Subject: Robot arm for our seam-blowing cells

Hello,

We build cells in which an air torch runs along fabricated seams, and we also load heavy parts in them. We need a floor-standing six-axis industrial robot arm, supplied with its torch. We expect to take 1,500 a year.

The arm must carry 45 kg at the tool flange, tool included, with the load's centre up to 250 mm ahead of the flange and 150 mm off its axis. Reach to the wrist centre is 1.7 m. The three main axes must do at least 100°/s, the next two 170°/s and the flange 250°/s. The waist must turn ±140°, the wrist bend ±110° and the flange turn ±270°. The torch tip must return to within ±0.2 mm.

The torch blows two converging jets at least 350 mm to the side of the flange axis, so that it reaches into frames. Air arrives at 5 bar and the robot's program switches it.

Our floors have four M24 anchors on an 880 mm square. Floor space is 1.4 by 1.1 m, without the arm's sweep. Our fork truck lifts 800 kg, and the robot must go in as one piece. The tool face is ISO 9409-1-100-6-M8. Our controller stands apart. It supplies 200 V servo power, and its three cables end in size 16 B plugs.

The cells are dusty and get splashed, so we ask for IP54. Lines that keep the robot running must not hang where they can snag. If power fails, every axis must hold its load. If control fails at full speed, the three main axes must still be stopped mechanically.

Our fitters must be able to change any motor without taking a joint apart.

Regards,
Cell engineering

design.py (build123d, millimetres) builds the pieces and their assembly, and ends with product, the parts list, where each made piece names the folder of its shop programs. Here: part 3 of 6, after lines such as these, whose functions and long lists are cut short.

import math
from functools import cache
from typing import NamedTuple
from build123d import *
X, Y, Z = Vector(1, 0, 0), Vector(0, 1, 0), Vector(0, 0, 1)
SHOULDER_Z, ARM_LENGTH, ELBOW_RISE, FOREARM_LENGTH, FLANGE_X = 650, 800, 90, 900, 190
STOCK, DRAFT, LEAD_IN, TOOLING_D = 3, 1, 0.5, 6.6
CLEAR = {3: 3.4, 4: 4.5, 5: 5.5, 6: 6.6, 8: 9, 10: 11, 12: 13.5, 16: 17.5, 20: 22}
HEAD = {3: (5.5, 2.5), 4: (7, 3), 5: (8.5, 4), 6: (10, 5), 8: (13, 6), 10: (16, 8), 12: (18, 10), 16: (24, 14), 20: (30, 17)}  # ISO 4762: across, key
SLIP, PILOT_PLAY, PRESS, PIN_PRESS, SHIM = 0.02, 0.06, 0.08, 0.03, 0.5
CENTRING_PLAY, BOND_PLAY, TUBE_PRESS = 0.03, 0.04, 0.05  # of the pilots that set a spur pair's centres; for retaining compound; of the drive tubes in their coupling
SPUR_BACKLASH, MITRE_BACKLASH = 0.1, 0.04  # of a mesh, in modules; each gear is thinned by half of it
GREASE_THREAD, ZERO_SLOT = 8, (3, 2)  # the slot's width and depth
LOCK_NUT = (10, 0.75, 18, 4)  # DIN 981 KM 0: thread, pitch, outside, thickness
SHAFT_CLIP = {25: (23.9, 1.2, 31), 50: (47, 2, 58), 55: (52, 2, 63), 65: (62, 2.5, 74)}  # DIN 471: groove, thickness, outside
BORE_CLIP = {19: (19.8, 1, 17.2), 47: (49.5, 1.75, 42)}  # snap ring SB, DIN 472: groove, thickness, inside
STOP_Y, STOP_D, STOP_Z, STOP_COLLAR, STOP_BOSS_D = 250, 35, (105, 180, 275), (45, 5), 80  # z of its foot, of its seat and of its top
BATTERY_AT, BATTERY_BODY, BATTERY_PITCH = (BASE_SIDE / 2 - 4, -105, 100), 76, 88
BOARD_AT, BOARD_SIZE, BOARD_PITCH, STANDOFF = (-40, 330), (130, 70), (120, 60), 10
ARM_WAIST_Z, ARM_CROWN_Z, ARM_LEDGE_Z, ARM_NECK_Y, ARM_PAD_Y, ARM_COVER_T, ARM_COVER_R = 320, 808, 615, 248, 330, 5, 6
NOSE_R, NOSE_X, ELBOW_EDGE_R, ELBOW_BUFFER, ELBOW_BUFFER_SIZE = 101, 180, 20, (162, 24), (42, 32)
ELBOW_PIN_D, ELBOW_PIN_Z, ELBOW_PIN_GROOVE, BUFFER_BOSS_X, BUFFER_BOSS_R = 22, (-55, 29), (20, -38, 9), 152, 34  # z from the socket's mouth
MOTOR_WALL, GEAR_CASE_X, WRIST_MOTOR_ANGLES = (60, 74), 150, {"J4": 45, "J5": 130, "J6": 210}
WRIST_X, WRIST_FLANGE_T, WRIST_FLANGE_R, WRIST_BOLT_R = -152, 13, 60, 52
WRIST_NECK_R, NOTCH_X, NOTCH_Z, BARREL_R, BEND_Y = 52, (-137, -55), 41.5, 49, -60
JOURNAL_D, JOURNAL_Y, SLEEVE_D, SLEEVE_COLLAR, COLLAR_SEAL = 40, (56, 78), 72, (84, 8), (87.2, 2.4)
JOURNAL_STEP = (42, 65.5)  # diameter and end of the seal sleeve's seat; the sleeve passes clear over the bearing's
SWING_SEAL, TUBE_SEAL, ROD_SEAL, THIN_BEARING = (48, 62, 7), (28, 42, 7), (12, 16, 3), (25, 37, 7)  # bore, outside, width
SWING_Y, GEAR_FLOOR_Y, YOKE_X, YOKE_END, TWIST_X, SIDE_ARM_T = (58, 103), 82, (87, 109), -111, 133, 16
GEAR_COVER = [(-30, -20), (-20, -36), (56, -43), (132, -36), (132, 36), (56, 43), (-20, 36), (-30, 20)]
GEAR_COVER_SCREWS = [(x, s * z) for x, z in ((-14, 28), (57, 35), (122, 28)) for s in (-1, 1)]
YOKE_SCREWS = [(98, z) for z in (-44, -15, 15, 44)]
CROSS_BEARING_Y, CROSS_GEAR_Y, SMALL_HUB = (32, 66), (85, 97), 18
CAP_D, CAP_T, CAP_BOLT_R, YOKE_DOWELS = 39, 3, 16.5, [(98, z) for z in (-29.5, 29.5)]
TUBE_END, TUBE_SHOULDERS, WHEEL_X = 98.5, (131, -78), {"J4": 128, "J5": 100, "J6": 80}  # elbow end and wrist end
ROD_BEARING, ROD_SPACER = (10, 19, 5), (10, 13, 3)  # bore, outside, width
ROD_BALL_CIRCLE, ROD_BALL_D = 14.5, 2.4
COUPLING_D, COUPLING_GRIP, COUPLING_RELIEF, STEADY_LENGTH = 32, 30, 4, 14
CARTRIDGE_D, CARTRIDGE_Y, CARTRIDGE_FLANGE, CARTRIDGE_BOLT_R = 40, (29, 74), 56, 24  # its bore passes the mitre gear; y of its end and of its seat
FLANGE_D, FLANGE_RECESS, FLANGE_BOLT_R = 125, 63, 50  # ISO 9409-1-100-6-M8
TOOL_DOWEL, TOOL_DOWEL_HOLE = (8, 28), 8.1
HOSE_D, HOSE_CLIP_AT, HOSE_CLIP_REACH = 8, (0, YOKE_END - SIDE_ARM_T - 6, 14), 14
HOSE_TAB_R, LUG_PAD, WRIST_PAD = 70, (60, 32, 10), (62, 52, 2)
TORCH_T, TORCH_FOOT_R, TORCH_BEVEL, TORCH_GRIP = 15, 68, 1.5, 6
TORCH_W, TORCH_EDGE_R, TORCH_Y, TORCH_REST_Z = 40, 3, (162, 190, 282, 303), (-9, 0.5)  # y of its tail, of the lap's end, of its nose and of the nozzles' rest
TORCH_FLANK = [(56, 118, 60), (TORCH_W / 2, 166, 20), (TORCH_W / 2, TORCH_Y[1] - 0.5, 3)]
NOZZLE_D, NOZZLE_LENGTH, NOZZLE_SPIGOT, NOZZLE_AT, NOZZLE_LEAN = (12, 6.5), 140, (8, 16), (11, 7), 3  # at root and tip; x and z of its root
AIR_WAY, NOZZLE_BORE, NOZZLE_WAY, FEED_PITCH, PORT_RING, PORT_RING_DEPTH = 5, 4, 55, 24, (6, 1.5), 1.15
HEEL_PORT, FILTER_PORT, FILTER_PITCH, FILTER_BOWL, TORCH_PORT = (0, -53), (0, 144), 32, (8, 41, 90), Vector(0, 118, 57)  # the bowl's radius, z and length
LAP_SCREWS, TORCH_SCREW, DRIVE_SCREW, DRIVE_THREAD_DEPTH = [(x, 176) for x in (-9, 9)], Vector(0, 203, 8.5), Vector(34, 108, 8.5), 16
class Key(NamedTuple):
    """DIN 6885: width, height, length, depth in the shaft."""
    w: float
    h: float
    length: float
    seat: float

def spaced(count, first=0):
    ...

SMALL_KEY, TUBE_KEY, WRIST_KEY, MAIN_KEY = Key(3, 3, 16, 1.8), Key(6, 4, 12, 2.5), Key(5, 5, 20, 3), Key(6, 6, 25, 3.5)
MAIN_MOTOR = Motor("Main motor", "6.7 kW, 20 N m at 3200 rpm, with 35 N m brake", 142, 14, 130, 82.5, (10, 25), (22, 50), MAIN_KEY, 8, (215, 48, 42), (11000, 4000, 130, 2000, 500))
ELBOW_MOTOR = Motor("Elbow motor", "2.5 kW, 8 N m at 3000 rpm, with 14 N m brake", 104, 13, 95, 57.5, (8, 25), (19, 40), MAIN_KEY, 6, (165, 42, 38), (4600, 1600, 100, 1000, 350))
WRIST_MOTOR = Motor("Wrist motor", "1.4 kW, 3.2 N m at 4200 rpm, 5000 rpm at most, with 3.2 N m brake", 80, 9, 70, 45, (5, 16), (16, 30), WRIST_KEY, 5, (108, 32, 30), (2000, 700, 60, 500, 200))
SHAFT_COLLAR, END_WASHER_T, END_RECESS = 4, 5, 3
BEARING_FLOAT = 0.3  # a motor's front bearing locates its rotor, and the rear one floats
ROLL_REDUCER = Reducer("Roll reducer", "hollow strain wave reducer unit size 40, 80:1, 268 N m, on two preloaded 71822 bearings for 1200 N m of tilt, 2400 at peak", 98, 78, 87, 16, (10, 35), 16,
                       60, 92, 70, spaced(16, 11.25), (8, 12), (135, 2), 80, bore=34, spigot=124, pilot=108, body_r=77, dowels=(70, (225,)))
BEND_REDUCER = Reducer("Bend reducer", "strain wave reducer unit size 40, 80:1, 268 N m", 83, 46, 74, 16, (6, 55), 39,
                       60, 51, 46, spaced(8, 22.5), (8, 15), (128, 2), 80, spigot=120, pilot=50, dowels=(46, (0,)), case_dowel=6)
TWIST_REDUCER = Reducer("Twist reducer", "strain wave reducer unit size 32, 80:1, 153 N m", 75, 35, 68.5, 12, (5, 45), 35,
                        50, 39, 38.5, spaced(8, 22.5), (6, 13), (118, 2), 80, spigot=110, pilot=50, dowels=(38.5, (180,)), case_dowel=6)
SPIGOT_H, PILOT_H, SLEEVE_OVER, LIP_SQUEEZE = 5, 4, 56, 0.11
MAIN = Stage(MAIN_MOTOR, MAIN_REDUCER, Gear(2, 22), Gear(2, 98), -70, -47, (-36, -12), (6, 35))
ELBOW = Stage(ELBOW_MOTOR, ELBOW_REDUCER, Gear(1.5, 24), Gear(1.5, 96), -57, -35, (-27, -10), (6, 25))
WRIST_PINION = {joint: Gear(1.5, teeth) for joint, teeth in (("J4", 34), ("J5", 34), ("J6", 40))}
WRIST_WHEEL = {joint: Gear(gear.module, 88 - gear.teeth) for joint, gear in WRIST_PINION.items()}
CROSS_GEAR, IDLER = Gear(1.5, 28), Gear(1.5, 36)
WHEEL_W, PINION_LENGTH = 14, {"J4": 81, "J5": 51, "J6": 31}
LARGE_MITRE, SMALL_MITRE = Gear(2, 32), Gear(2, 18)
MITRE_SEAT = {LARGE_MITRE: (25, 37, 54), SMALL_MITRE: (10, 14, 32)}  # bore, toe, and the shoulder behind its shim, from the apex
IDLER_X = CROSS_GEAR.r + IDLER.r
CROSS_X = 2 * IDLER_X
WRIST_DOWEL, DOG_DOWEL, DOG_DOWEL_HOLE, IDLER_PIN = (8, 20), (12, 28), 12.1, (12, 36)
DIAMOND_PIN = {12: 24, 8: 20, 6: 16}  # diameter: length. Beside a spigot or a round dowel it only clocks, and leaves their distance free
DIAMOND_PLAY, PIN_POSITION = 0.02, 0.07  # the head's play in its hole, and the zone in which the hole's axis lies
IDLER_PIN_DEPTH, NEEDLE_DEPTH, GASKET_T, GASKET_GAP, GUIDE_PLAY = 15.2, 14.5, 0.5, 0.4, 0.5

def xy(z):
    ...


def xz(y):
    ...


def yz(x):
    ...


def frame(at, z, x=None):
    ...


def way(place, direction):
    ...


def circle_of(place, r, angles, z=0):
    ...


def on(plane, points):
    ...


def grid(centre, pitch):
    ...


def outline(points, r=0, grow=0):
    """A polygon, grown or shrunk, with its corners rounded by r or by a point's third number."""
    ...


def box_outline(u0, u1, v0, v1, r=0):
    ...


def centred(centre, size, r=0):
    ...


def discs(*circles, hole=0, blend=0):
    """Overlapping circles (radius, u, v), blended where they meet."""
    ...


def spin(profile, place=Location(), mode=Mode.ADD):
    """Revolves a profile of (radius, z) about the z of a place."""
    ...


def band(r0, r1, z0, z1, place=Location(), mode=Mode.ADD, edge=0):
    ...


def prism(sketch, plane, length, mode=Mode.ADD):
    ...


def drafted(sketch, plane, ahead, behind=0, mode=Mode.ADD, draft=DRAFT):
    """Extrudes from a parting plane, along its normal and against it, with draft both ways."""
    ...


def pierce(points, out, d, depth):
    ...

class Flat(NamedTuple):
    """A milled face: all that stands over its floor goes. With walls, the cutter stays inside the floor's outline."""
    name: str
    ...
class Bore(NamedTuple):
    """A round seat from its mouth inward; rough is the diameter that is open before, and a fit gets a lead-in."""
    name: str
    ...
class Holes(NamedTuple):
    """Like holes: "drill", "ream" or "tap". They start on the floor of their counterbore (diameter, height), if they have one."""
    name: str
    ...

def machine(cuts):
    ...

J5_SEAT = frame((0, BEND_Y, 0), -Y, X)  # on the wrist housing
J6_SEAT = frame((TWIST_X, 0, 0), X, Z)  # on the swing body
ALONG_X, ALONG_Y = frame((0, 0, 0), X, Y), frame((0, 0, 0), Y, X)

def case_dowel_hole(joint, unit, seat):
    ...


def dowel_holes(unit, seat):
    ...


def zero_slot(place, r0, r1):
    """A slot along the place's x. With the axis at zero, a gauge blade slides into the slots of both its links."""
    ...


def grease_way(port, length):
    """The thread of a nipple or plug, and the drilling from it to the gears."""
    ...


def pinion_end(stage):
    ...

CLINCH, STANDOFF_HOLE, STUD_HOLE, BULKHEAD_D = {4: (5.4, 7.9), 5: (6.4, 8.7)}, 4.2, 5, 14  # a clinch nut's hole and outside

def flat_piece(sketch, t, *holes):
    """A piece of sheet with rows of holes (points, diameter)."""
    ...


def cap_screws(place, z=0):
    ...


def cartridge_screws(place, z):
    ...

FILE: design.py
@cache
def swing_pattern():
    with BuildPart() as gear_arm:
        prism(outline([*GEAR_COVER[:4], (134, 0), *GEAR_COVER[4:], (-32, 0)], 6, 1), xz(120), 80)
        spin([(0, 40), (45, 40), (45, 84, 6), (30, 100), (0, 100)], ALONG_Y)
        drafted(box_outline(-60, 150, SWING_Y[0] - STOCK, SWING_Y[1] + STOCK), xy(0), 50, 50, Mode.INTERSECT)
    with BuildPart() as yoke:
        drafted(box_outline(*YOKE_X, YOKE_END - STOCK, SWING_Y[0] + 10), xy(0), 60, 60)
        half = [(-120, 58), (-72, 58, 30), (-42, 43, 30), (80, 34)]
        prism(outline(half + [(q[0], -q[1], *q[2:]) for q in half[::-1]]), yz(80), 40, Mode.INTERSECT)
    with BuildPart() as p:
        add([gear_arm.part, yoke.part])
        spin([(0, 94), (44, 96), (TWIST_REDUCER.r, 106, 3), (TWIST_REDUCER.r, TWIST_X + 5), (0, TWIST_X + 5)], ALONG_X)
        drafted(box_outline(-100, TWIST_X + 3.5, -150, 150), xy(0), 100, 100, Mode.INTERSECT)
        spin([(0, -28), (28, -27, 5), (28, SWING_Y[0] + 5), (0, SWING_Y[0] + 5)], Pos(CROSS_X, 0, 0) * ALONG_Y)
    return p.part


@cache
def swing_room():
    with BuildPart() as p:
        prism(outline([(CROSS_X - 22, -22, 21), (TWIST_X + 6, -22), (TWIST_X + 6, 22), (CROSS_X - 22, 22, 21)]), xz(CARTRIDGE_Y[0]), 51)
    return p.part


def gear_pocket():
    return discs((CROSS_GEAR.tip / 2 + 2, 0, 0), (IDLER.tip / 2 + 2, IDLER_X, 0), (CARTRIDGE_FLANGE / 2 + 1, CROSS_X, 0), blend=5)


SWING_PORTS = {"mitres": frame((TWIST_X - 14, -TWIST_REDUCER.r, 0), -Y), "inlet": frame((CROSS_X, 93, -41), -Z), "outlet": frame((0, 93, -41), -Z)}
SWING_HOLES = [cut for name, port in SWING_PORTS.items() for cut in grease_way(port, 56 if name == "mitres" else 19)]

SWING_CUTS = [
    Flat("twist reducer face", yz(TWIST_X) * box_outline(-78, SWING_Y[1] + 6, -78, 78), X, 6),
    Bore("twist reducer seat", J6_SEAT.position, X, TWIST_REDUCER.spigot, SPIGOT_H + 1, 40, True),
    Holes("twist reducer bolts", circle_of(J6_SEAT, TWIST_REDUCER.bolt_r, TWIST_REDUCER.angles), X, "tap", 5, 12),
    case_dowel_hole("J6", TWIST_REDUCER, J6_SEAT),
    Flat("cover face", xz(SWING_Y[1] - GASKET_GAP) * outline(GEAR_COVER, 0, 5), Y),
    Flat("gear pocket", xz(GEAR_FLOOR_Y) * gear_pocket(), Y, SWING_Y[1] - GEAR_FLOOR_Y, 12, True),
    Holes("cover screws", on(xz(SWING_Y[1] - GASKET_GAP), GEAR_COVER_SCREWS), Y, "tap", 5, 13),
    Holes("pilot for the cartridge", [(CROSS_X, GEAR_FLOOR_Y, 0)], Y, "drill", 22, GEAR_FLOOR_Y - CARTRIDGE_Y[0] + 3),
    Bore("recess for the cartridge's flange", Vector(CROSS_X, GEAR_FLOOR_Y, 0), Y, CARTRIDGE_FLANGE + 1, GEAR_FLOOR_Y - CARTRIDGE_Y[1], 22),
    Bore("cartridge seat", Vector(CROSS_X, CARTRIDGE_Y[1], 0), Y, CARTRIDGE_D, CARTRIDGE_Y[1] - CARTRIDGE_Y[0] + 1, 22, True),
    Holes("cartridge screws", cartridge_screws(Pos(CROSS_X, 0, 0) * ALONG_Y, CARTRIDGE_Y[1]), Y, "tap", 4, 10),
    Holes("idler pin", [(IDLER_X, GEAR_FLOOR_Y, 0)], Y, "ream", IDLER_PIN[0] - PIN_PRESS, IDLER_PIN_DEPTH),
    Flat("inner face", xz(SWING_Y[0]) * box_outline(-56, 54, -56, 56, 9), -Y, tool=16, walls=True),
    Bore("support bearing seat", Y * SWING_Y[0], -Y, 62, JOURNAL_Y[1] - SWING_Y[0], fit=True),
    Bore("gear passage", Y * JOURNAL_Y[1], -Y, 52, GEAR_FLOOR_Y - JOURNAL_Y[1] + 0.5),
    Flat("yoke end", xz(YOKE_END) * box_outline(YOKE_X[0] - 2, YOKE_X[1] + 2, -60, 60), -Y, 6, 40),
    Holes("yoke screws", on(xz(YOKE_END), YOKE_SCREWS), -Y, "tap", 8, 22),
    Holes("yoke dowels", on(xz(YOKE_END), YOKE_DOWELS), -Y, "ream", WRIST_DOWEL[0], WRIST_DOWEL[1] / 2)]


@cache
def make_swing_body():
    with BuildPart() as p:
        add(swing_pattern())
        add(swing_room(), mode=Mode.SUBTRACT)
        machine(SWING_CUTS + SWING_HOLES)
    return p.part


def side_arm_outline(grow=0):
    r, (x, z) = BEND_REDUCER.r - 3 + grow, (YOKE_X[1] + grow, 58 + grow)
    a = math.atan2(z, x) + math.acos(r / math.hypot(x, z))
    with BuildSketch() as s:
        with BuildLine():
            ThreePointArc((r * math.cos(a), r * math.sin(a)), (-r, 0), (r * math.cos(a), -r * math.sin(a)))
            FilletPolyline((r * math.cos(a), -r * math.sin(a)), (x, -z), (x, z), (r * math.cos(a), r * math.sin(a)), radius=6)
        make_face()
    return s.sketch


@cache
def side_arm_casting():
    with BuildPart() as p:
        drafted(side_arm_outline(), xz(YOKE_END + STOCK), SIDE_ARM_T + STOCK, draft=2)
        fillet(p.edges().group_by(Axis.Y)[0], 3)
        spin([(0, YOKE_END - 10), (36, YOKE_END - 10), (36, YOKE_END - SIDE_ARM_T), (26, YOKE_END - SIDE_ARM_T - 6, 8), (0, YOKE_END - SIDE_ARM_T - 6)], ALONG_Y)
    return p.part


SIDE_ARM_SCREWS = on(xz(YOKE_END - SIDE_ARM_T + 2), YOKE_SCREWS) + circle_of(J5_SEAT, BEND_REDUCER.out_bolt_r, BEND_REDUCER.out_angles, BEND_REDUCER.out_z + SIDE_ARM_T - 4)
SIDE_ARM_CUTS = [
    Holes("yoke screws", SIDE_ARM_SCREWS[:4], -Y, "drill", CLEAR[8], SIDE_ARM_T - 1, (16, 3)),
    Holes("reducer screws", SIDE_ARM_SCREWS[4:], -Y, "drill", CLEAR[8], SIDE_ARM_T - 3, (16, 5)),
    Holes("hose clip screw", [HOSE_CLIP_AT], -Y, "tap", 6, 10),
    Flat("joint face", xz(YOKE_END) * side_arm_outline(4), Y, tool=40),
    Bore("pilot", Y * YOKE_END, Y, BEND_REDUCER.pilot, PILOT_H + 1, fit=True),
    dowel_holes(BEND_REDUCER, J5_SEAT),
    Holes("yoke dowels", on(xz(YOKE_END), YOKE_DOWELS), Y, "ream", WRIST_DOWEL[0], WRIST_DOWEL[1] / 2 + 1),
    zero_slot(frame(Y * YOKE_END, Y, -X), BEND_REDUCER.r - 16, BEND_REDUCER.r - 3)]


@cache
def make_side_arm():
    with BuildPart() as p:
        add(side_arm_casting())
        machine(SIDE_ARM_CUTS)
    return p.part


def torch_flange_screws(z):
    return circle_of(Rot(0, 0, 90), FLANGE_BOLT_R, TOOL_BOLTS, z)


TOOL_BOLTS = spaced(6, 30)
FILTER_SCREWS = [(FILTER_PORT[0] + s * FILTER_PITCH / 2, FILTER_PORT[1]) for s in (-1, 1)]
NOZZLE_SEATS = [Pos(s * NOZZLE_AT[0], TORCH_Y[2] + 0.35, NOZZLE_AT[1]) * Rot(0, 0, s * NOZZLE_LEAN) * ALONG_Y for s in (-1, 1)]
NOZZLE_FEEDS = [Vector(s * FEED_PITCH / 2, TORCH_Y[2] - NOZZLE_WAY + 2, -TORCH_T) for s in (-1, 1)]
DRIVE_THREADS = [*on(xy(-TORCH_T), [*LAP_SCREWS, (TORCH_SCREW.X, TORCH_SCREW.Y)]), Vector(DRIVE_SCREW.X, DRIVE_SCREW.Y)]
TORCH_BRACKET_CUTS = [Bore("pilot", Vector(), -Z, FLANGE_RECESS, PILOT_H + 1, fit=True),
                      Holes("dowel", [Y * FLANGE_BOLT_R], -Z, "ream", TOOL_DOWEL_HOLE, TORCH_T + 1),
                      Holes("flange screws", torch_flange_screws(TORCH_GRIP), Z, "drill", CLEAR[8], TORCH_GRIP + 1, (16, TORCH_T - TORCH_GRIP)),
                      Holes("lap screws", on(xy(TORCH_T), LAP_SCREWS), Z, "drill", CLEAR[6], TORCH_T + 1),
                      Holes("metering block's screw", [DRIVE_SCREW], Z, "drill", CLEAR[6], DRIVE_SCREW.Z + 1, (11, TORCH_T - DRIVE_SCREW.Z)),
                      Holes("air way", [(*FILTER_PORT, TORCH_T)], Z, "drill", AIR_WAY, TORCH_T + 1),
                      Holes("hose elbow", [(*HEEL_PORT, TORCH_T)], Z, "tap", 8, 8),
                      Holes("way to the hose elbow", [(*HEEL_PORT, TORCH_T)], Z, "drill", AIR_WAY, TORCH_T + 1),
                      Holes("filter screws", on(xy(TORCH_T), FILTER_SCREWS), Z, "tap", 4, 9.5)]
TORCH_CUTS = [*[Flat(name, xy(z) * box_outline(-TORCH_W / 2 - 11, TORCH_W / 2 + 11, y0, y1, 9), out, TORCH_T - z * out.Z, 16, True) for name, z, y0, y1, out in (
                  ("lap", 0, TORCH_Y[0] - 4, TORCH_Y[1], Z), ("nose", TORCH_REST_Z[1], TORCH_Y[2], TORCH_Y[3] + 4, Z), ("step", TORCH_REST_Z[0], TORCH_Y[2], TORCH_Y[3] + 4, -Z))],
              Holes("lap screws", on(Plane.XY, LAP_SCREWS), Z, "drill", CLEAR[6], TORCH_T + 1),
              Holes("metering block's screw", [TORCH_SCREW], Z, "drill", CLEAR[6], TORCH_T + TORCH_SCREW.Z + 1, (11, TORCH_T - TORCH_SCREW.Z)),
              Holes("air feeds", NOZZLE_FEEDS, -Z, "drill", AIR_WAY, TORCH_T + NOZZLE_AT[1] + 2.5)]
TORCH_HOLES = [cut for seat in NOZZLE_SEATS for cut in (Holes("nozzle socket", [seat.position], way(seat, Z), "drill", NOZZLE_SPIGOT[0], NOZZLE_SPIGOT[1] + 1, point=118),
                                                        Holes("air way", [seat.position], way(seat, Z), "drill", NOZZLE_BORE, NOZZLE_WAY, point=118))]


def torch_bracket_outline():
    x, y, _ = TORCH_FLANK[0]
    a = math.atan2(y, x) - math.acos(TORCH_FOOT_R / math.hypot(x, y))
    right = [(TORCH_FOOT_R * math.cos(a), TORCH_FOOT_R * math.sin(a)), *TORCH_FLANK]
    left = [(-x, *rest) for x, *rest in right[::-1]]
    with BuildSketch() as s:
        with BuildLine():
            ThreePointArc(left[-1], (0, -TORCH_FOOT_R), right[0])
            Line(right[0], left[-1])
        make_face()
        add(outline(right + left))
    return s.sketch


@cache
def torch_bracket_blank():
    return flat_piece(torch_bracket_outline(), TORCH_T)


@cache
def make_torch_bracket():
    with BuildPart() as p:
        add(torch_bracket_blank())
        chamfer(p.edges().group_by(Axis.Z)[-1], TORCH_BEVEL)
        machine(TORCH_BRACKET_CUTS)
    return p.part


@cache
def torch_blank():
    with BuildPart() as p:
        prism(centred((0, 0), (TORCH_W, 2 * TORCH_T), TORCH_EDGE_R), xz(TORCH_Y[3]), TORCH_Y[3] - TORCH_Y[0])
    return p.part


@cache
def make_torch():
    with BuildPart() as p:
        add(torch_blank())
        machine(TORCH_CUTS + TORCH_HOLES)
    return p.part


def nozzle_profile():
    """From the spigot's end to the tip, as (radius, z)."""
    (root, tip), r, back = [d / 2 for d in NOZZLE_D], (NOZZLE_SPIGOT[0] - BOND_PLAY) / 2, -NOZZLE_SPIGOT[1]
    return [(r - LEAD_IN, back), (r, back + LEAD_IN), (r, 0), (root - LEAD_IN, 0), (root, LEAD_IN), (root, NOZZLE_LENGTH / 2), (tip, NOZZLE_LENGTH)]


@cache
def make_nozzle():
    with BuildPart() as p:
        spin([*nozzle_profile(), (NOZZLE_BORE / 2, NOZZLE_LENGTH), (NOZZLE_BORE / 2, -NOZZLE_SPIGOT[1])])
    return p.part


@cache
def make_gear_cover_gasket():
    return flat_piece(outline(GEAR_COVER, 6) - gear_pocket(), GASKET_T, (GEAR_COVER_SCREWS, CLEAR[5]))


@cache
def make_gear_cover():
    return flat_piece(outline(GEAR_COVER, 6), ARM_COVER_T, (GEAR_COVER_SCREWS, CLEAR[5]))


# ---- Turned pieces and gears
class Turned(NamedTuple):
    """A round piece along z. outside, inside: (diameter, z of the step's end) from start on; grooves: (diameter, z, width)."""
    start: float
    outside: tuple
    inside: tuple = ()
    grooves: tuple = ()
    inner_grooves: tuple = ()
    keyseats: tuple = ()  # (key, z of its middle)
    keyway: Key = None
    teeth: tuple = ()  # gear, from, to
    cuts: tuple = ()
    threads: float = 0  # the length of the lock nut's thread on each end
    lead: float = LEAD_IN  # the chamfer on the outside's far end
    corner: float = LEAD_IN  # the chamfer on its shoulders

    @property
    def end(self):
        return self.outside[-1][1]

    def edge(self, inside=False):
        """The outer or inner contour as (radius, z), with a lead-in on every outside corner."""
        steps, s = (self.inside, -1) if inside else (self.outside, 1)
        points, z = [], self.start
        for k, (d, to) in enumerate(steps):
            for other, at, toward in ((k - 1, z, 1), (k + 1, to, -1)):
                rise = s * (d - steps[other][0]) / 2 if 0 <= other < len(steps) else 10
                ramp = 2 if 0 < rise < 0.2 else 0
                lead = LEAD_IN if inside or other < 0 else self.lead if other == len(steps) else self.corner
                points += [(d / 2 - s * lead, at), (d / 2, at + toward * lead)][::toward] if rise > 1 else [(d / 2, at + toward * ramp)]
            z = to
        return points

    @property
    def keyway_top(self):
        return min(self.inside)[0] / 2 + self.keyway.h - self.keyway.seat + 0.2


def flank(module, r, steps, backlash):
    """An involute flank on the pitch radius r: (radius, half the tooth's angle) at the root, and in steps from where it starts to the tip."""
    pressure = math.radians(20)
    base, root, tip = r * math.cos(pressure), r - 1.25 * module, r + module

    def half(q):
        a = math.acos(min(base / q, 1))
        return (math.pi - backlash) * module / (4 * r) + math.tan(pressure) - pressure - math.tan(a) + a

    low = max(base, root + 0.2)
    return [(q, half(q)) for q in (root, *[low + (tip - low) * k / steps for k in range(steps + 1)])]


@cache
def gear_outline(gear):
    side, edges = flank(gear.module, gear.r, 2, SPUR_BACKLASH), []
    for a in map(math.radians, spaced(gear.teeth)):
        up, down, on_to = [[(q * math.cos(b + s * h), q * math.sin(b + s * h)) for q, h in side] for b, s in ((a, -1), (a, 1), (a + 2 * math.pi / gear.teeth, -1))]
        edges += [Edge.make_line(*up[:2]), Edge.make_three_point_arc(*up[1:]), Edge.make_line(up[3], down[3]),
                  Edge.make_three_point_arc(*down[:0:-1]), Edge.make_line(down[1], down[0]), Edge.make_line(down[0], on_to[0])]
    return Face(Wire(edges))


def key_outline(key, z=0):
    with BuildSketch() as s, Locations((0, z)):
        SlotOverall(key.length, key.w, rotation=90)
    return s.sketch


def keyseat(key, d, z):
    return Flat("keyseat", yz(round(d) / 2 - key.seat) * key_outline(key, z), X, key.seat, key.w - 1, True)


def keyseats(spec):
    return [keyseat(key, next(d for d, to in spec.outside if to > z), z) for key, z in spec.keyseats]


def turned_piece(spec):
    with BuildPart() as p:
        spin(spec.edge() + (spec.edge(True) or [(0, spec.start), (0, spec.end)])[::-1])
        for d, z, width in spec.grooves:
            band(d / 2, d, z, z + width, mode=Mode.SUBTRACT)
        for d, z, width in spec.inner_grooves:
            band(0, d / 2, z, z + width, mode=Mode.SUBTRACT)
        if spec.keyway:
            prism(box_outline(0, spec.keyway_top, -spec.keyway.w / 2, spec.keyway.w / 2), xy(spec.start), spec.end - spec.start, Mode.SUBTRACT)
        machine([*keyseats(spec), *spec.cuts])
        if spec.teeth:
            gear, z0, z1 = spec.teeth
            prism(Face(Wire.make_circle(gear.tip), [gear_outline(gear).outer_wire()]), xy(z0), z1 - z0, Mode.SUBTRACT)
    return p.part


def wheel_screws(stage, place=Location()):
    return circle_of(place, stage.reducer.bore / 2 + 20, spaced(6), stage.teeth_z[0])


def centre_gear(stage):
    (z0, z1), bore = stage.teeth_z, stage.reducer.bore
    return Turned(z0, ((stage.wheel.tip, z1),), ((bore + 24, z1 - 3), (bore + SLEEVE_OVER, z1)), teeth=(stage.wheel, z0, z1),
                  cuts=(Holes("screws", wheel_screws(stage), -Z, "drill", CLEAR[6], z1 - z0 - 2),))


def pinion(motor, gear, width, end):
    return Turned(SHAFT_COLLAR, ((min(motor.shaft[0] + 12, round(2 * gear.r - 4 * gear.module)), end - width), (gear.tip, end)),
                  ((motor.shaft[0], end - END_RECESS), (motor.shaft[0] + 8, end)), keyway=motor.key, teeth=(gear, end - width, end))


def stage_pinion(stage):
    return pinion(stage.motor, stage.pinion, stage.teeth_z[1] - stage.teeth_z[0] + 2, pinion_end(stage))


def wrist_pinion(joint):
    """The long pinion of J4 ends in a journal, which runs in a bearing of the gear case."""
    spec = pinion(WRIST_MOTOR, WRIST_PINION[joint], WHEEL_W + 4, SHAFT_COLLAR + PINION_LENGTH[joint])
    if joint != "J4":
        return spec
    (d, _, width), shoulder = THIN_BEARING, GEAR_CASE_X - MOTOR_WALL[0]
    return spec._replace(outside=(*spec.outside, (d + 3.5, shoulder), (d + SLIP / 2, shoulder + width)), inside=((WRIST_MOTOR.shaft[0], shoulder + width),))


def cable_pipe(stage):
    unit = stage.reducer
    return Turned(stage.motor_z - 2, ((unit.bore - 0.1, 32), (unit.bore + PRESS, unit.out_z - 4), (unit.bore + 5, unit.out_z)), ((unit.bore - 5, unit.out_z),))


def cable_guide(stage):
    """It lines the cable pipe and keeps the harness off the steel; it lies with play between its collar and a circlip."""
    pipe = cable_pipe(stage)
    d, end = pipe.inside[0][0], pipe.end + 7
    return Turned(pipe.start - 4, ((d + 4, pipe.start), (d - 0.4, end)), ((d - 12, end),), (clip_groove(d, pipe.end + GUIDE_PLAY, 1),))


def clip_groove(d, face, toward):
    """The groove of a circlip that bears on the face at that z, and lies toward +z or -z of it."""
    groove, t, _ = SHAFT_CLIP[d]
    return groove, face if toward > 0 else face - t - 0.1, t + 0.1


WHEEL_AT = {j: x - FOREARM_LENGTH for j, x in WHEEL_X.items()}
TUBE_REAR, TUBE_FRONT = TUBE_END - FOREARM_LENGTH, -34
ROD_BEARING_X = WHEEL_AT["J6"] + SMALL_HUB + ROD_SPACER[2]
ROD_SHOULDER, STEADY_X = ROD_BEARING_X + ROD_BEARING[2], round((ROD_BEARING_X + TUBE_FRONT - NEEDLE_DEPTH) / 2)
COUPLING_WEB = (STEADY_X - 2, STEADY_X + STEADY_LENGTH + 1)
COUPLING_X = [x + s * (COUPLING_GRIP + COUPLING_RELIEF) for x, s in zip(COUPLING_WEB, (-1, 1))]
LARGE_SEAT, SMALL_SEAT = MITRE_SEAT[LARGE_MITRE][1:], MITRE_SEAT[SMALL_MITRE][1:]
WHEEL_RECESS, NUT_END = SMALL_HUB - WHEEL_W, LOCK_NUT[3] + 0.5
FLANGE_BACK = TWIST_X + TWIST_REDUCER.out_z
FLANGE_SCREWS = circle_of(Location(), TWIST_REDUCER.out_bolt_r, TWIST_REDUCER.out_angles, FLANGE_X - 8)
TURNED = {
    "Main centre gear": centre_gear(MAIN),
    "Elbow centre gear": centre_gear(ELBOW),
    "Main pinion": stage_pinion(MAIN),
    "Elbow pinion": stage_pinion(ELBOW),
    "Main cable pipe": cable_pipe(MAIN),
    "Elbow cable pipe": cable_pipe(ELBOW),
    "Main cable guide": cable_guide(MAIN),
    "Elbow cable guide": cable_guide(ELBOW),
    **{f"{joint} pinion": wrist_pinion(joint) for joint in PINION_LENGTH},
    "J4 wheel": Turned(0, ((WRIST_WHEEL["J4"].tip, WHEEL_W),), ((50, WHEEL_W),), keyway=TUBE_KEY, teeth=(WRIST_WHEEL["J4"], 0, WHEEL_W)),
    "J5 wheel": Turned(0, ((WRIST_WHEEL["J5"].tip, WHEEL_W), (34, 22)), ((40, WHEEL_RECESS), (25, 22)), keyway=TUBE_KEY, teeth=(WRIST_WHEEL["J5"], 0, WHEEL_W)),
    "J6 wheel": Turned(0, ((WRIST_WHEEL["J6"].tip, WHEEL_W), (22, SMALL_HUB)), ((10, SMALL_HUB),), keyway=SMALL_KEY, teeth=(WRIST_WHEEL["J6"], 0, WHEEL_W)),
    "Rear drive tube": Turned(TUBE_REAR, ((25 - SLIP, TUBE_SHOULDERS[0] - FOREARM_LENGTH), (TUBE_SEAL[0], COUPLING_X[0]), (25 + TUBE_PRESS, COUPLING_X[0] + COUPLING_GRIP)),
                              ((ROD_BEARING[1], ROD_SHOULDER), (ROD_SEAL[1], ROD_SHOULDER + ROD_SEAL[2] + 1), (15, COUPLING_X[0] + COUPLING_GRIP)),
                              (clip_groove(25, WHEEL_AT["J5"] + WHEEL_RECESS, -1),), ((BORE_CLIP[19][0], ROD_BEARING_X - 1.1, 1.1),), ((TUBE_KEY, WHEEL_AT["J5"] + 14),)),
    "Tube coupling": Turned(COUPLING_X[0], ((COUPLING_D, COUPLING_X[1]),), ((25, COUPLING_WEB[0]), (14, STEADY_X), (16, COUPLING_WEB[1]), (25, COUPLING_X[1]))),
    "Drive tube": Turned(COUPLING_X[1] - COUPLING_GRIP, ((25 + TUBE_PRESS, COUPLING_X[1]), (TUBE_SEAL[0], TUBE_SHOULDERS[1]), (25 - SLIP, TUBE_FRONT)),
                         ((15, TUBE_FRONT - NEEDLE_DEPTH), (16, TUBE_FRONT)), (clip_groove(25, -LARGE_SEAT[0], 1),), keyseats=((TUBE_KEY, -sum(LARGE_SEAT) / 2),)),
    "Drive rod": Turned(WHEEL_AT["J6"] - NUT_END, ((10 - SLIP, ROD_SHOULDER), (12, -SMALL_SEAT[1]), (10 - SLIP, NUT_END - SMALL_SEAT[0])),
                        keyseats=((SMALL_KEY, WHEEL_AT["J6"] + SMALL_HUB / 2), (SMALL_KEY, -sum(SMALL_SEAT) / 2)), threads=NUT_END + 1.5, corner=0.3),
    "Bearing sleeve": Turned(WRIST_X - SLEEVE_COLLAR[1] / 2, ((SLEEVE_COLLAR[0] - PILOT_PLAY, WRIST_X + SLEEVE_COLLAR[1] / 2), (SLEEVE_D - PILOT_PLAY, -92), (SLEEVE_D - 8, -49)),
                             ((36, TUBE_SHOULDERS[1] - TUBE_SEAL[2] - 2), (TUBE_SEAL[1], TUBE_SHOULDERS[1]), (47, -49)), inner_grooves=((BORE_CLIP[47][0], -LARGE_SEAT[1], 1.85),)),
    "Cross shaft": Turned(SMALL_SEAT[0] - NUT_END, ((10 - SLIP, CROSS_BEARING_Y[1] + 8), (14, CROSS_GEAR_Y[1] - SMALL_HUB), (10 - SLIP, CROSS_GEAR_Y[1] + NUT_END)),
                          keyseats=((SMALL_KEY, sum(SMALL_SEAT) / 2), (SMALL_KEY, CROSS_GEAR_Y[1] - SMALL_HUB / 2)), threads=NUT_END + 1.5),
    "Cross spacer": Turned(CROSS_BEARING_Y[0] + 8, ((14, CROSS_BEARING_Y[1]),), ((10.2, CROSS_BEARING_Y[1]),)),
    "Cross gear": Turned(CROSS_GEAR_Y[1] - SMALL_HUB, ((19, CROSS_GEAR_Y[0]), (CROSS_GEAR.tip, CROSS_GEAR_Y[1])), ((10, CROSS_GEAR_Y[1]),), keyway=SMALL_KEY, teeth=(CROSS_GEAR, *CROSS_GEAR_Y)),
    "Bearing cap": Turned(CROSS_BEARING_Y[1] + 8 + SHIM, ((26 - PILOT_PLAY, JOURNAL_Y[1]), (CAP_D, JOURNAL_Y[1] + CAP_T)), ((21, JOURNAL_Y[1] + CAP_T),),
                          cuts=(Holes("screws", cap_screws(Location(), CAP_T), Z, "drill", CLEAR[3], CAP_T + 1),)),
    "Cross cartridge": Turned(CARTRIDGE_Y[0], ((CARTRIDGE_D - SLIP, CARTRIDGE_Y[1]), (CARTRIDGE_FLANGE, JOURNAL_Y[1])), ((22, CROSS_BEARING_Y[0]), (26, JOURNAL_Y[1])),
                              cuts=(Holes("screws", cartridge_screws(Location(), JOURNAL_Y[1]), Z, "drill", CLEAR[4], 5), Holes("bearing cap screws", cap_screws(Location()), Z, "tap", 3, 8.5))),
    "Seal sleeve": Turned(JOURNAL_Y[0], ((SWING_SEAL[0], JOURNAL_Y[1] - 12),), ((JOURNAL_STEP[0], JOURNAL_Y[1] - 12),), lead=1.5),
    "Stop pin": Turned(STOP_Z[0], ((STOP_D - PILOT_PLAY, STOP_Z[1] - STOP_COLLAR[1]), (STOP_COLLAR[0], STOP_Z[1]), (STOP_D, STOP_Z[2])), lead=2),
    "Elbow stop pin": Turned(ELBOW_PIN_Z[0], ((ELBOW_PIN_D - CENTRING_PLAY, ELBOW_PIN_Z[1]),), grooves=(ELBOW_PIN_GROOVE,), lead=1),
    "Idler": Turned(GEAR_FLOOR_Y + 2.1, ((22, CROSS_GEAR_Y[0]), (IDLER.tip, CROSS_GEAR_Y[1]), (22, SWING_Y[1] - 2.1)), ((14, CROSS_GEAR_Y[0] + 1), (16, SWING_Y[1] - 2.1)), teeth=(IDLER, *CROSS_GEAR_Y)),
    "Tool flange": Turned(FLANGE_BACK, ((114, FLANGE_BACK + 3), (FLANGE_D, FLANGE_X)), ((TWIST_REDUCER.pilot, FLANGE_BACK + PILOT_H + 1), (30, FLANGE_X - 6), (FLANGE_RECESS, FLANGE_X)),
                          cuts=(Holes("reducer screws", FLANGE_SCREWS, Z, "drill", CLEAR[6], 11, (11, 8)),
                                Holes("tool threads", circle_of(Location(), FLANGE_BOLT_R, TOOL_BOLTS, FLANGE_X), Z, "tap", 8, 21),
                                Holes("dowel", [(FLANGE_BOLT_R, 0, FLANGE_X)], Z, "ream", 8, 10),
                                dowel_holes(TWIST_REDUCER, Pos(0, 0, TWIST_X)),
                                zero_slot(frame((0, 0, FLANGE_BACK + 3), -Z, Y), 57.5, FLANGE_D / 2)))}


@cache
def make_main_centre_gear():
    return turned_piece(TURNED["Main centre gear"])


@cache
def make_elbow_centre_gear():
    return turned_piece(TURNED["Elbow centre gear"])


@cache
def make_main_pinion():
    return turned_piece(TURNED["Main pinion"])


@cache
def make_elbow_pinion():
    return turned_piece(TURNED["Elbow pinion"])


@cache
def make_main_cable_pipe():
    return turned_piece(TURNED["Main cable pipe"])


@cache
def make_elbow_cable_pipe():
    return turned_piece(TURNED["Elbow cable pipe"])


@cache
def make_main_cable_guide():
    return turned_piece(TURNED["Main cable guide"])


@cache
def make_elbow_cable_guide():
    return turned_piece(TURNED["Elbow cable guide"])


@cache
def make_j4_pinion():
    return turned_piece(TURNED["J4 pinion"])


@cache
def make_j5_pinion():
    return turned_piece(TURNED["J5 pinion"])


@cache
def make_j6_pinion():
    return turned_piece(TURNED["J6 pinion"])


@cache
def make_j4_wheel():
    return turned_piece(TURNED["J4 wheel"])


@cache
def make_j5_wheel():
    return turned_piece(TURNED["J5 wheel"])


@cache
def make_j6_wheel():
    return turned_piece(TURNED["J6 wheel"])


@cache
def make_drive_tube():
    return turned_piece(TURNED["Drive tube"])


@cache
def make_rear_drive_tube():
    return turned_piece(TURNED["Rear drive tube"])


@cache
def make_tube_coupling():
    return turned_piece(TURNED["Tube coupling"])


@cache
def make_drive_rod():
    return turned_piece(TURNED["Drive rod"])


@cache
def make_bearing_sleeve():
    return turned_piece(TURNED["Bearing sleeve"])


@cache
def make_cross_shaft():
    return turned_piece(TURNED["Cross shaft"])


@cache
def make_cross_spacer():
    return turned_piece(TURNED["Cross spacer"])


@cache
def make_cross_gear():
    return turned_piece(TURNED["Cross gear"])


@cache
def make_bearing_cap():
    return turned_piece(TURNED["Bearing cap"])


@cache
def make_cross_cartridge():
    return turned_piece(TURNED["Cross cartridge"])


@cache
def make_seal_sleeve():
    return turned_piece(TURNED["Seal sleeve"])


@cache
def make_stop_pin():
    return turned_piece(TURNED["Stop pin"])


@cache
def make_elbow_stop_pin():
    return turned_piece(TURNED["Elbow stop pin"])


@cache
def make_idler():
    return turned_piece(TURNED["Idler"])


@cache
def make_tool_flange():
    return turned_piece(TURNED["Tool flange"])


@cache
def make_battery_board():
    return flat_piece(centred((0, 0), BOARD_SIZE), 1.6, (grid((0, 0), BOARD_PITCH), 3.2))


# ---- Bought: motors
def motor_section(motor):
    a = motor.side / 2
    b = round((motor.bolt_r - HEAD[motor.screw[0]][0] / 2 - 3) * math.sqrt(2) - a)
    return outline([(a, b), (b, a), (-b, a), (-a, b), (-a, -b), (-b, -a), (b, -a), (a, -b)], 3)


def motor_bearing_z(motor):
    return -20, 8 - motor.lengths[0]


def motor_key_z(motor):
    return motor.shaft[1] - motor.key.length / 2 - 3


ROUND_PLUGS = {"M40 6": (14, 17, 17), "M17 7": (6, 8.5, 11), "M12 power 6": (4, 6, 10), "M12 8": (4, 6, 10)}  # IP67; the socket's groove: radii and depth


def motor_sockets(motor):
    """The power and the encoder socket: plug, mouth and the way out."""
    tail, rim = -sum(motor.lengths), motor.side * 0.4
    middle = tail + motor.lengths[2] / 2
    if motor is MAIN_MOTOR:
        return [("M40 6", Vector(0, motor.side / 2 + 30, -85), -Z), ("M12 8", Vector(rim, 0, middle), X)]
    if motor is ELBOW_MOTOR:
        return [("M17 7", Vector(16, rim, middle), Y), ("M12 8", Vector(-16, rim, middle), Y)]
    return [("M12 power 6", Vector(0, 14, tail), -Z), ("M12 8", Vector(0, -14, tail), -Z)]


def socket_groove(plug, mouth, out):
    r0, r1, depth = ROUND_PLUGS[plug]
    band(r0, r1, -depth, 0, frame(mouth, out), Mode.SUBTRACT)


@cache
def make_motor_stator(motor):
    d, length = motor.shaft[0], motor.lengths[0]
    with BuildPart() as p:
        prism(centred((0, 0), (motor.side, motor.side), 8), xy(-motor.flange), motor.flange)
        prism(motor_section(motor), xy(-length), length - motor.flange)
        band(0, (motor.pilot - CENTRING_PLAY) / 2, -1, 3, edge=LEAD_IN)
        band(motor.pilot / 2, motor.pilot / 2 + 2.2, -1.15, 0, mode=Mode.SUBTRACT)
        band(0, d / 2 + 3, -length, 3, mode=Mode.SUBTRACT)
        band(0, motor.side / 4 + 1, 26 - length, -26, mode=Mode.SUBTRACT)
        for z, play in zip(motor_bearing_z(motor), (0, BEARING_FLOAT)):
            band(0, d + 4, z - play, z + 12 + play, mode=Mode.SUBTRACT)
        pierce(circle_of(Location(), motor.bolt_r, spaced(4, 45)), Z, CLEAR[motor.screw[0]], motor.flange)
        if motor is MAIN_MOTOR:
            plug, mouth, out = motor_sockets(motor)[0]
            prism(centred((0, mouth.Z + 35), (40, 40), 5), xz(mouth.Y), 35)
            band(0, 21, 0, 56, Pos(mouth), edge=2)
            socket_groove(plug, mouth, out)
    return p.part


@cache
def make_motor_rotor(motor):
    d, length = motor.shaft
    with BuildPart() as p:
        band(0, (d - SLIP) / 2, 0, length, edge=LEAD_IN)
        band(0, d / 2 + 2.5, -sum(motor.lengths[:2]) - 10, SHAFT_COLLAR)
        band(0, motor.side / 4, 30 - motor.lengths[0], -30)
        machine([keyseat(motor.key, d, motor_key_z(motor))])
        pierce([(0, 0, length)], Z, motor.end_thread, 22)
    return p.part


@cache
def make_motor_bearing(motor):
    with BuildPart() as p:
        band(motor.shaft[0] / 2 + 2.5 + SLIP, motor.shaft[0] + 4 - SLIP, SLIP, 12 - SLIP, edge=LEAD_IN)
    return p.part


@cache
def make_motor_brake(motor):
    with BuildPart() as p:
        prism(motor_section(motor), xy(-sum(motor.lengths[:2])), motor.lengths[1])
        band(0, motor.shaft[0] / 2 + 3, -sum(motor.lengths), 0, mode=Mode.SUBTRACT)
    return p.part


@cache
def make_motor_encoder(motor):
    tail, sockets = -sum(motor.lengths), motor_sockets(motor)
    _, signal, out = sockets[1]
    with BuildPart() as p:
        spin([(0, tail), (motor.side * 0.36, tail, 5), (motor.side * 0.38, tail + motor.lengths[2]), (0, tail + motor.lengths[2])])
        if out != -Z:
            prism(box_outline(0, signal.dot(out), -31, 31, 2), Plane(Z * (tail + 6), out, Z), motor.lengths[2] - 12)
        band(0, motor.shaft[0] / 2 + 3, tail + motor.lengths[2] - 11, 0, mode=Mode.SUBTRACT)
        for socket in sockets[motor is MAIN_MOTOR:]:
            socket_groove(*socket)
    return p.part


# ---- Bought: reducers
def bearing_bands(unit):
    """Where the main bearings lie: inner and outer radius, from and to."""
    if unit.body_r:  # back to back, their load centres lie 140 apart: 12 kN at the 1700 N m of the elbow's peak
        return [(unit.out_r - 5, unit.out_r + 10, z, z + 16) for z in (16, unit.length - 24)]
    if unit.spigot:
        return [(unit.out_r - 6, unit.out_r + 7, unit.length - 22, unit.length - 8)]
    return [(unit.out_r - 8, unit.out_r + 12, z, z + unit.length // 5) for z in (8, unit.length // 2)]


def seal_band(unit):
    return unit.out_r, unit.out_r + (7 if unit.spigot else 15), unit.length - (6 if unit.spigot else 12), unit.length


def input_band(unit, play=0.0):
    """The web of the case in which the input runs."""
    r, z0, z1 = (WAVE_SHAFT[unit][0] / 2 + 2, -4, -2) if unit.spigot else ((unit.bore + SLEEVE_OVER) / 2 - 2, 1, 4)
    return r - play, unit.out_r + (-8 if unit.spigot else 2), z0 - play, z1 + play


def cup_bottom(unit):
    return unit.length - 11

@cache
def make_reducer_case(unit):
    (ring, cord), size = unit.oring, unit.screw[0]
    with BuildPart() as p:
        band(unit.out_r + 0.5, unit.r, 0, unit.seat if unit.body_r else unit.length, edge=1)
        if unit.body_r:
            band(unit.out_r + 0.5, unit.body_r, 0, unit.length, edge=1)
        if unit.spigot:
            band(unit.out_r - 8.5, (unit.spigot - CENTRING_PLAY) / 2, -SPIGOT_H, 2, edge=LEAD_IN)
            band(unit.out_r - 8.5, unit.out_r + 3, 0, 11)
        band(*input_band(unit))
        for room in (*bearing_bands(unit), seal_band(unit), (ring / 2, ring / 2 + 1.4 * cord, 0, 0.77 * cord)):
            band(*room, mode=Mode.SUBTRACT)
        pierce(circle_of(Location(), unit.bolt_r, unit.angles), -Z, CLEAR[size], unit.seat)
        if unit.seat < unit.length and not unit.body_r:
            pierce(circle_of(Location(), unit.bolt_r, unit.angles, unit.seat), -Z, HEAD[size][0] + 1.5, unit.length)
        pierce([unit.case_dowel_at], -Z, unit.case_dowel, DIAMOND_PIN[unit.case_dowel] / 2)
        pierce([unit.port], X, GREASE_THREAD, 10)
        pierce([unit.port], X, 5, unit.port.X - unit.out_r)
        machine([zero_slot(Pos(0, 0, unit.length), seal_band(unit)[1] + 2, unit.port.X)])
        pierce(circle_of(Location(), input_band(unit)[1] - 16, spaced(4), input_band(unit)[2]), -Z, 10, 3)  # grease passes the web
        if unit is BEND_REDUCER:  # the flat for its rating plate
            prism(Rot(0, 0, 225) * box_outline(unit.r - 1, unit.r + 1, -20, 20), Plane.XY, unit.length, Mode.SUBTRACT)
    return p.part


@cache
def make_reducer_output(unit):
    """The carrier with its cranks and discs, or the flexspline with its output flange."""
    with BuildPart() as p:
        if unit.spigot:
            band(unit.bore / 2, unit.out_r, bearing_bands(unit)[0][2] - 1, unit.out_z, edge=LEAD_IN)
            band(unit.out_r - 10, unit.out_r - 9, -1, unit.length)
            band(unit.bore / 2, (unit.pilot - PILOT_PLAY) / 2, unit.out_z - 2, unit.out_z + PILOT_H, edge=LEAD_IN)
            if unit.body_r:
                band(unit.out_r - 3, unit.body_r, unit.length + 2, unit.out_z, edge=1)
                pierce([Z * (unit.out_z + PILOT_H)], Z, *TUBE_SEAL[1:])
                machine([zero_slot(frame(Z * (unit.length + 2), -Z, -X), unit.body_r - 8, unit.body_r)])
            band(0, unit.out_r - 10, -3, cup_bottom(unit), mode=Mode.SUBTRACT)
        else:
            band(unit.bore / 2, unit.out_r, 5, unit.out_z, edge=1)
            band(0, (unit.bore + SLEEVE_OVER + 1) / 2, 0, 31, mode=Mode.SUBTRACT)
            band(0, unit.bore / 2 + 3, unit.out_z - 4, unit.out_z, mode=Mode.SUBTRACT)
            band(0, unit.bore / 2 + 0.6, unit.out_z - 4.6, unit.out_z, mode=Mode.SUBTRACT)
        pierce(circle_of(Location(), *unit.dowels, unit.out_z), Z, unit.dowel, DIAMOND_PIN[unit.dowel] / 2 + 1)
        for room in bearing_bands(unit):
            band(*room, mode=Mode.SUBTRACT)
        pierce(circle_of(Location(), unit.out_bolt_r, unit.out_angles, unit.out_z), Z, *unit.out_thread)
    return p.part


# Input shafts of the strain wave units: diameter, z of the gear's two faces, key
WAVE_SHAFT = {ROLL_REDUCER: (50, WHEEL_X["J4"] - NOSE_X, WHEEL_X["J4"] + WHEEL_W - NOSE_X, TUBE_KEY),
              BEND_REDUCER: (25, LARGE_SEAT[0] + BEND_Y, LARGE_SEAT[1] + BEND_Y, TUBE_KEY),
              TWIST_REDUCER: (10, CROSS_X + SMALL_SEAT[0] - TWIST_X, CROSS_X + SMALL_SEAT[1] - TWIST_X, SMALL_KEY)}


@cache
def make_wave_generator(unit):
    d, z0, z1, key = WAVE_SHAFT[unit]
    with BuildPart() as p:
        band(0, (d - SLIP) / 2, z0 - NUT_END, 0, edge=LEAD_IN)
        band(0, d / 2 + 4, z1, 1)
        band(0, unit.out_r - 10.5, -1, 12)
        band(*input_band(unit, 0.05), mode=Mode.SUBTRACT)
        if d in SHAFT_CLIP:
            groove, at, width = clip_groove(d, z0, -1)
            band(groove / 2, d, at, at + width, mode=Mode.SUBTRACT)
        machine([keyseat(key, d, (z0 + z1) / 2)])
        if unit.bore:
            band(0, unit.bore / 2 - 1, z0 - 5, 12, mode=Mode.SUBTRACT)
            band(0, 37 / 2 + SLIP / 2, z0 - 5, TUBE_SHOULDERS[0] - NOSE_X + 0.5, mode=Mode.SUBTRACT)
    return p.part


@cache
def make_input_sleeve(stage):
    z = stage.teeth_z[1] - 3
    with BuildPart() as p:
        band(stage.reducer.bore / 2 + 12, (stage.reducer.bore + SLEEVE_OVER - CENTRING_PLAY) / 2, z, 30, edge=0.8)
        band(*input_band(stage.reducer, 0.05), mode=Mode.SUBTRACT)
        pierce([(q.X, q.Y, z) for q in wheel_screws(stage)], -Z, 6, 18)
    return p.part


@cache
def make_main_bearing(unit):
    r0, r1, z0, z1 = bearing_bands(unit)[0]
    with BuildPart() as p:
        band(r0 + 0.05, r1, 0.05, z1 - z0 - 0.05, edge=1)
    return p.part


# ---- Bought: machine elements
@cache
def make_lip_seal(r0, r1, width):
    with BuildPart() as p:
        spin([(r1, 0), (r1, width), (r0 + 1.5, width), (r0, width / 3), (r0, width / 3 - 0.8), (r0 + 2, 0.5), (r0 + 3, width - 2), (r1 - 2, width - 2), (r1 - 2, 0)])
    return p.part


def make_output_seal(unit):
    r0, r1, z0, z1 = seal_band(unit)
    return make_lip_seal(r0 - LIP_SQUEEZE * (r1 - r0), r1, z1 - z0)


def make_shaft_seal(d, outside, width):
    return make_lip_seal(d / 2 - 0.1, outside / 2 + 0.1, width)


def make_end_washer(motor):
    return make_ring(CLEAR[motor.end_thread], motor.shaft[0] + 7, END_WASHER_T)


@cache
def make_ball_set(d0, d1, width):
    with BuildPart() as p:
        band(d0 / 2, d1 / 2, 1, width - 1, edge=0.8)
    return p.part


@cache
def make_rod_balls(play=0):
    """The ring that the balls of the rod's bearing sweep."""
    with BuildPart() as p:
        with Locations((0, 0, ROD_BEARING[2] / 2)):
            Torus(ROD_BALL_CIRCLE / 2, ROD_BALL_D / 2 + play)
    return p.part


@cache
def make_grooved_ring(seat):
    """A ring of the rod's deep-groove bearing."""
    shoulder = ROD_BALL_CIRCLE + math.copysign(0.6 * ROD_BALL_D, seat - ROD_BALL_CIRCLE)
    blank, groove = make_ring(*sorted((seat, shoulder)), ROD_BEARING[2], 0.3), make_rod_balls(SLIP)
    with BuildPart() as p:
        add(blank)
        add(groove, mode=Mode.SUBTRACT)
    return p.part


@cache
def make_angular_ring(seat, race, width):
    """A ring of an angular contact bearing. The outer ring's shoulder lies above the balls, the inner ring's below."""
    s = math.copysign(1, seat - race)
    a, b, half = seat / 2, race / 2, width / 2
    profile = [(b, -half), (a - 0.3 * s, -half), (a, 0.3 - half), (a, half - 0.3), (a - 0.3 * s, half), (b - 0.8 * s, half), (b - 0.8 * s, half - 1), (b, half - 1.8)]
    with BuildPart() as p:
        spin([(r, half + s * z) for r, z in profile])
    return p.part


@cache
def make_oring(d, cord):
    with BuildPart() as p:
        Torus((d + cord) / 2, cord / 2)
    return p.part


@cache
def make_diamond_pin(d):
    length = DIAMOND_PIN[d]
    with BuildPart() as p:
        band(0, (d + PIN_PRESS) / 2, 0, length, edge=d / 10)
        head = discs(((d - DIAMOND_PLAY) / 2,)) & outline([(0.4 * d, 0), (0, 0.6 * d), (-0.4 * d, 0), (0, -0.6 * d)])
        prism(discs((d,)) - head, xy(length / 2 - 0.5), length, Mode.SUBTRACT)
    return p.part


@cache
def make_ring(d0, d1, width, edge=0.0):
    with BuildPart() as p:
        band(d0 / 2, d1 / 2, 0, width, edge=edge)
    return p.part


@cache
def make_circlip(d0, d1, t):
    with BuildPart() as p:
        band(d0 / 2, d1 / 2, 0, t)
        prism(box_outline(-d1, 0, -d0 / 8, d0 / 8), Plane.XY, t, Mode.SUBTRACT)
    return p.part


def make_shaft_clip(d):
    groove, t, outside = SHAFT_CLIP[d]
    return make_circlip(groove, outside, t)


def make_bore_clip(d):
    groove, t, inside = BORE_CLIP[d]
    return make_circlip(inside, groove, t)


@cache
def make_key(key):
    with BuildPart() as p:
        prism(key_outline(key), Plane.YZ, key.h)
    return p.part


@cache
def make_mitre(gear):
    """A mitre gear with straight teeth: its apex is the origin."""
    (bore, toe, shoulder), r, c = MITRE_SEAT[gear], gear.r, math.sqrt(0.5)
    cone, back = r / c, shoulder - SHIM
    k, hub = 1 - (10 if gear is LARGE_MITRE else 8) / cone, 0.8 * bore + 2

    def heel(height):
        return r + height * c, r - height * c

    tip, root = heel(gear.module), heel(-1.5 * gear.module)
    side = [(q * math.cos(a) - cone, q * math.sin(a)) for q, h in flank(gear.module, cone, 6, MITRE_BACKLASH) for a in [math.pi * gear.module / (2 * cone) - h]]
    side.append((side[-1][0] + 0.6, side[-1][1] + 0.3))
    gap = on(Plane((r, 0, r), (c, 0, -c), (c, 0, c)), side + [(u, -v) for u, v in side[::-1]])
    near, far = ([q * f for q in gap] for f in (k - 0.06, 1.06))
    space = Solid(Shell([Face(Wire.make_polygon(q)) for q in (near, far, *[(near[i - 1], near[i], far[i], far[i - 1]) for i in range(len(gap))])]))
    with BuildPart() as p:
        recess = [(bore / 2 + 5.5, k * root[1]), (bore / 2 + 5.5, toe)] if toe > k * root[1] + 1 else []
        spin([(bore / 2, toe), (bore / 2, back - LEAD_IN), (bore / 2 + LEAD_IN, back), (bore / 2 + 2.5, back), (bore / 2 + 2.5, back - 3), (hub, back - 3), (hub, root[1]),
              root, tip, (k * tip[0], k * tip[1]), (k * root[0], k * root[1] if recess else toe), *recess])
        add([Rot(0, 0, a) * space for a in spaced(gear.teeth, 180 / gear.teeth)], mode=Mode.SUBTRACT)
        key = TUBE_KEY if gear is LARGE_MITRE else SMALL_KEY
        prism(box_outline(0, bore / 2 + key.h - key.seat + 0.2, -key.w / 2, key.w / 2), Plane.XY, back, Mode.SUBTRACT)
    return p.part


def hexagon(across):
    with BuildSketch() as s:
        RegularPolygon(across / 2, 6, major_radius=False)
    return s.sketch


@cache
def make_screw(d, length):
    head, key = HEAD[d]
    with BuildPart() as p:
        spin([(0, -length), (d / 2 - 0.6, -length), (d / 2, 0.6 - length), (d / 2, 0), (head / 2, 0), (head / 2, 0.9 * d), (head / 2 - 0.09 * d, d), (0, d)])
        prism(hexagon(key), xy(0.45 * d), d, Mode.SUBTRACT)
    return p.part


@cache
def make_nut(d, across, t):
    with BuildPart() as p:
        prism(hexagon(across), Plane.XY, t)
        Hole(d / 2)
    return p.part


@cache
def make_lock_nut():
    d, _, outside, t = LOCK_NUT
    with BuildPart() as p:
        band(d / 2, outside / 2, 0, t, edge=LEAD_IN)
        with PolarLocations(outside / 2, 4):
            Box(4, 3, 3 * t, mode=Mode.SUBTRACT)
    return p.part


@cache
def make_clinch_nut(d):
    hole, outside = CLINCH[d]
    with BuildPart() as p:
        spin([(d / 2, -0.9), (hole / 2, -0.9), (hole / 2, 0), (outside / 2, 0), (outside / 2, 2), (d / 2, 2)])
    return p.part


@cache
def make_grease_nipple():
    with BuildPart() as p:
        spin([(0, -6), (GREASE_THREAD / 2, -6), (GREASE_THREAD / 2, 3), (2.3, 5), (2.3, 6.5), (3.25, 8), (2, 10), (0, 10)])
        prism(hexagon(9), Plane.XY, 3)
    return p.part


@cache
def make_set_screw(d, length):
    with BuildPart() as p:
        spin([(0, -length), (d / 2 - 0.6, -length), (d / 2, 0.6 - length), (d / 2, 0), (0, 0)])
        prism(hexagon(d / 2), xy(-3), 3, Mode.SUBTRACT)
    return p.part


@cache
def make_buffer(d, height, stud):
    with BuildPart() as p:
        spin([(0, -1.5 * stud), (stud / 2, -1.5 * stud), (stud / 2, 0), (d / 2, 0), (d / 2, height, 6), (0, height)])
    return p.part


@cache
def make_buffer_cap():
    d, height = ELBOW_BUFFER_SIZE
    with BuildPart() as p:
        spin([(0, 0), (d / 2, 0), (d / 2, height, 6), (0, height)])
        pierce([(0, 0, 0)], -Z, ELBOW_PIN_D - 1, ELBOW_PIN_Z[1])
    return p.part


@cache
def make_lug_pad():
    return flat_piece(centred((0, 0), LUG_PAD[:2], 3), LUG_PAD[2])


@cache
def make_wrist_pad():
    return flat_piece(centred((0, 0), WRIST_PAD[:2], 3), WRIST_PAD[2])


@cache
def make_eyebolt():
    with BuildPart() as p:
        spin([(0, -30), (10, -30), (10, 0), (20, 0), (20, 6), (11, 14), (0, 14)])
        with Locations(Pos(0, 0, 36.5) * Rot(90, 0, 0)):
            Torus(28, 8)
    return p.part


# ---- Bought: electrics, air and tool
@cache
def make_battery_box():
    with BuildPart() as p:
        prism(centred((0, 0), (BATTERY_BODY, BATTERY_BODY), 9), xy(-48), 72)
        fillet(p.edges().group_by(Axis.Z)[-1], 4)
        prism(centred((0, 0), (102, 102), 8), Plane.XY, 4)
        pierce(on(xy(4), grid((0, 0), (BATTERY_PITCH, BATTERY_PITCH))), Z, CLEAR[4], 4)
    return p.part
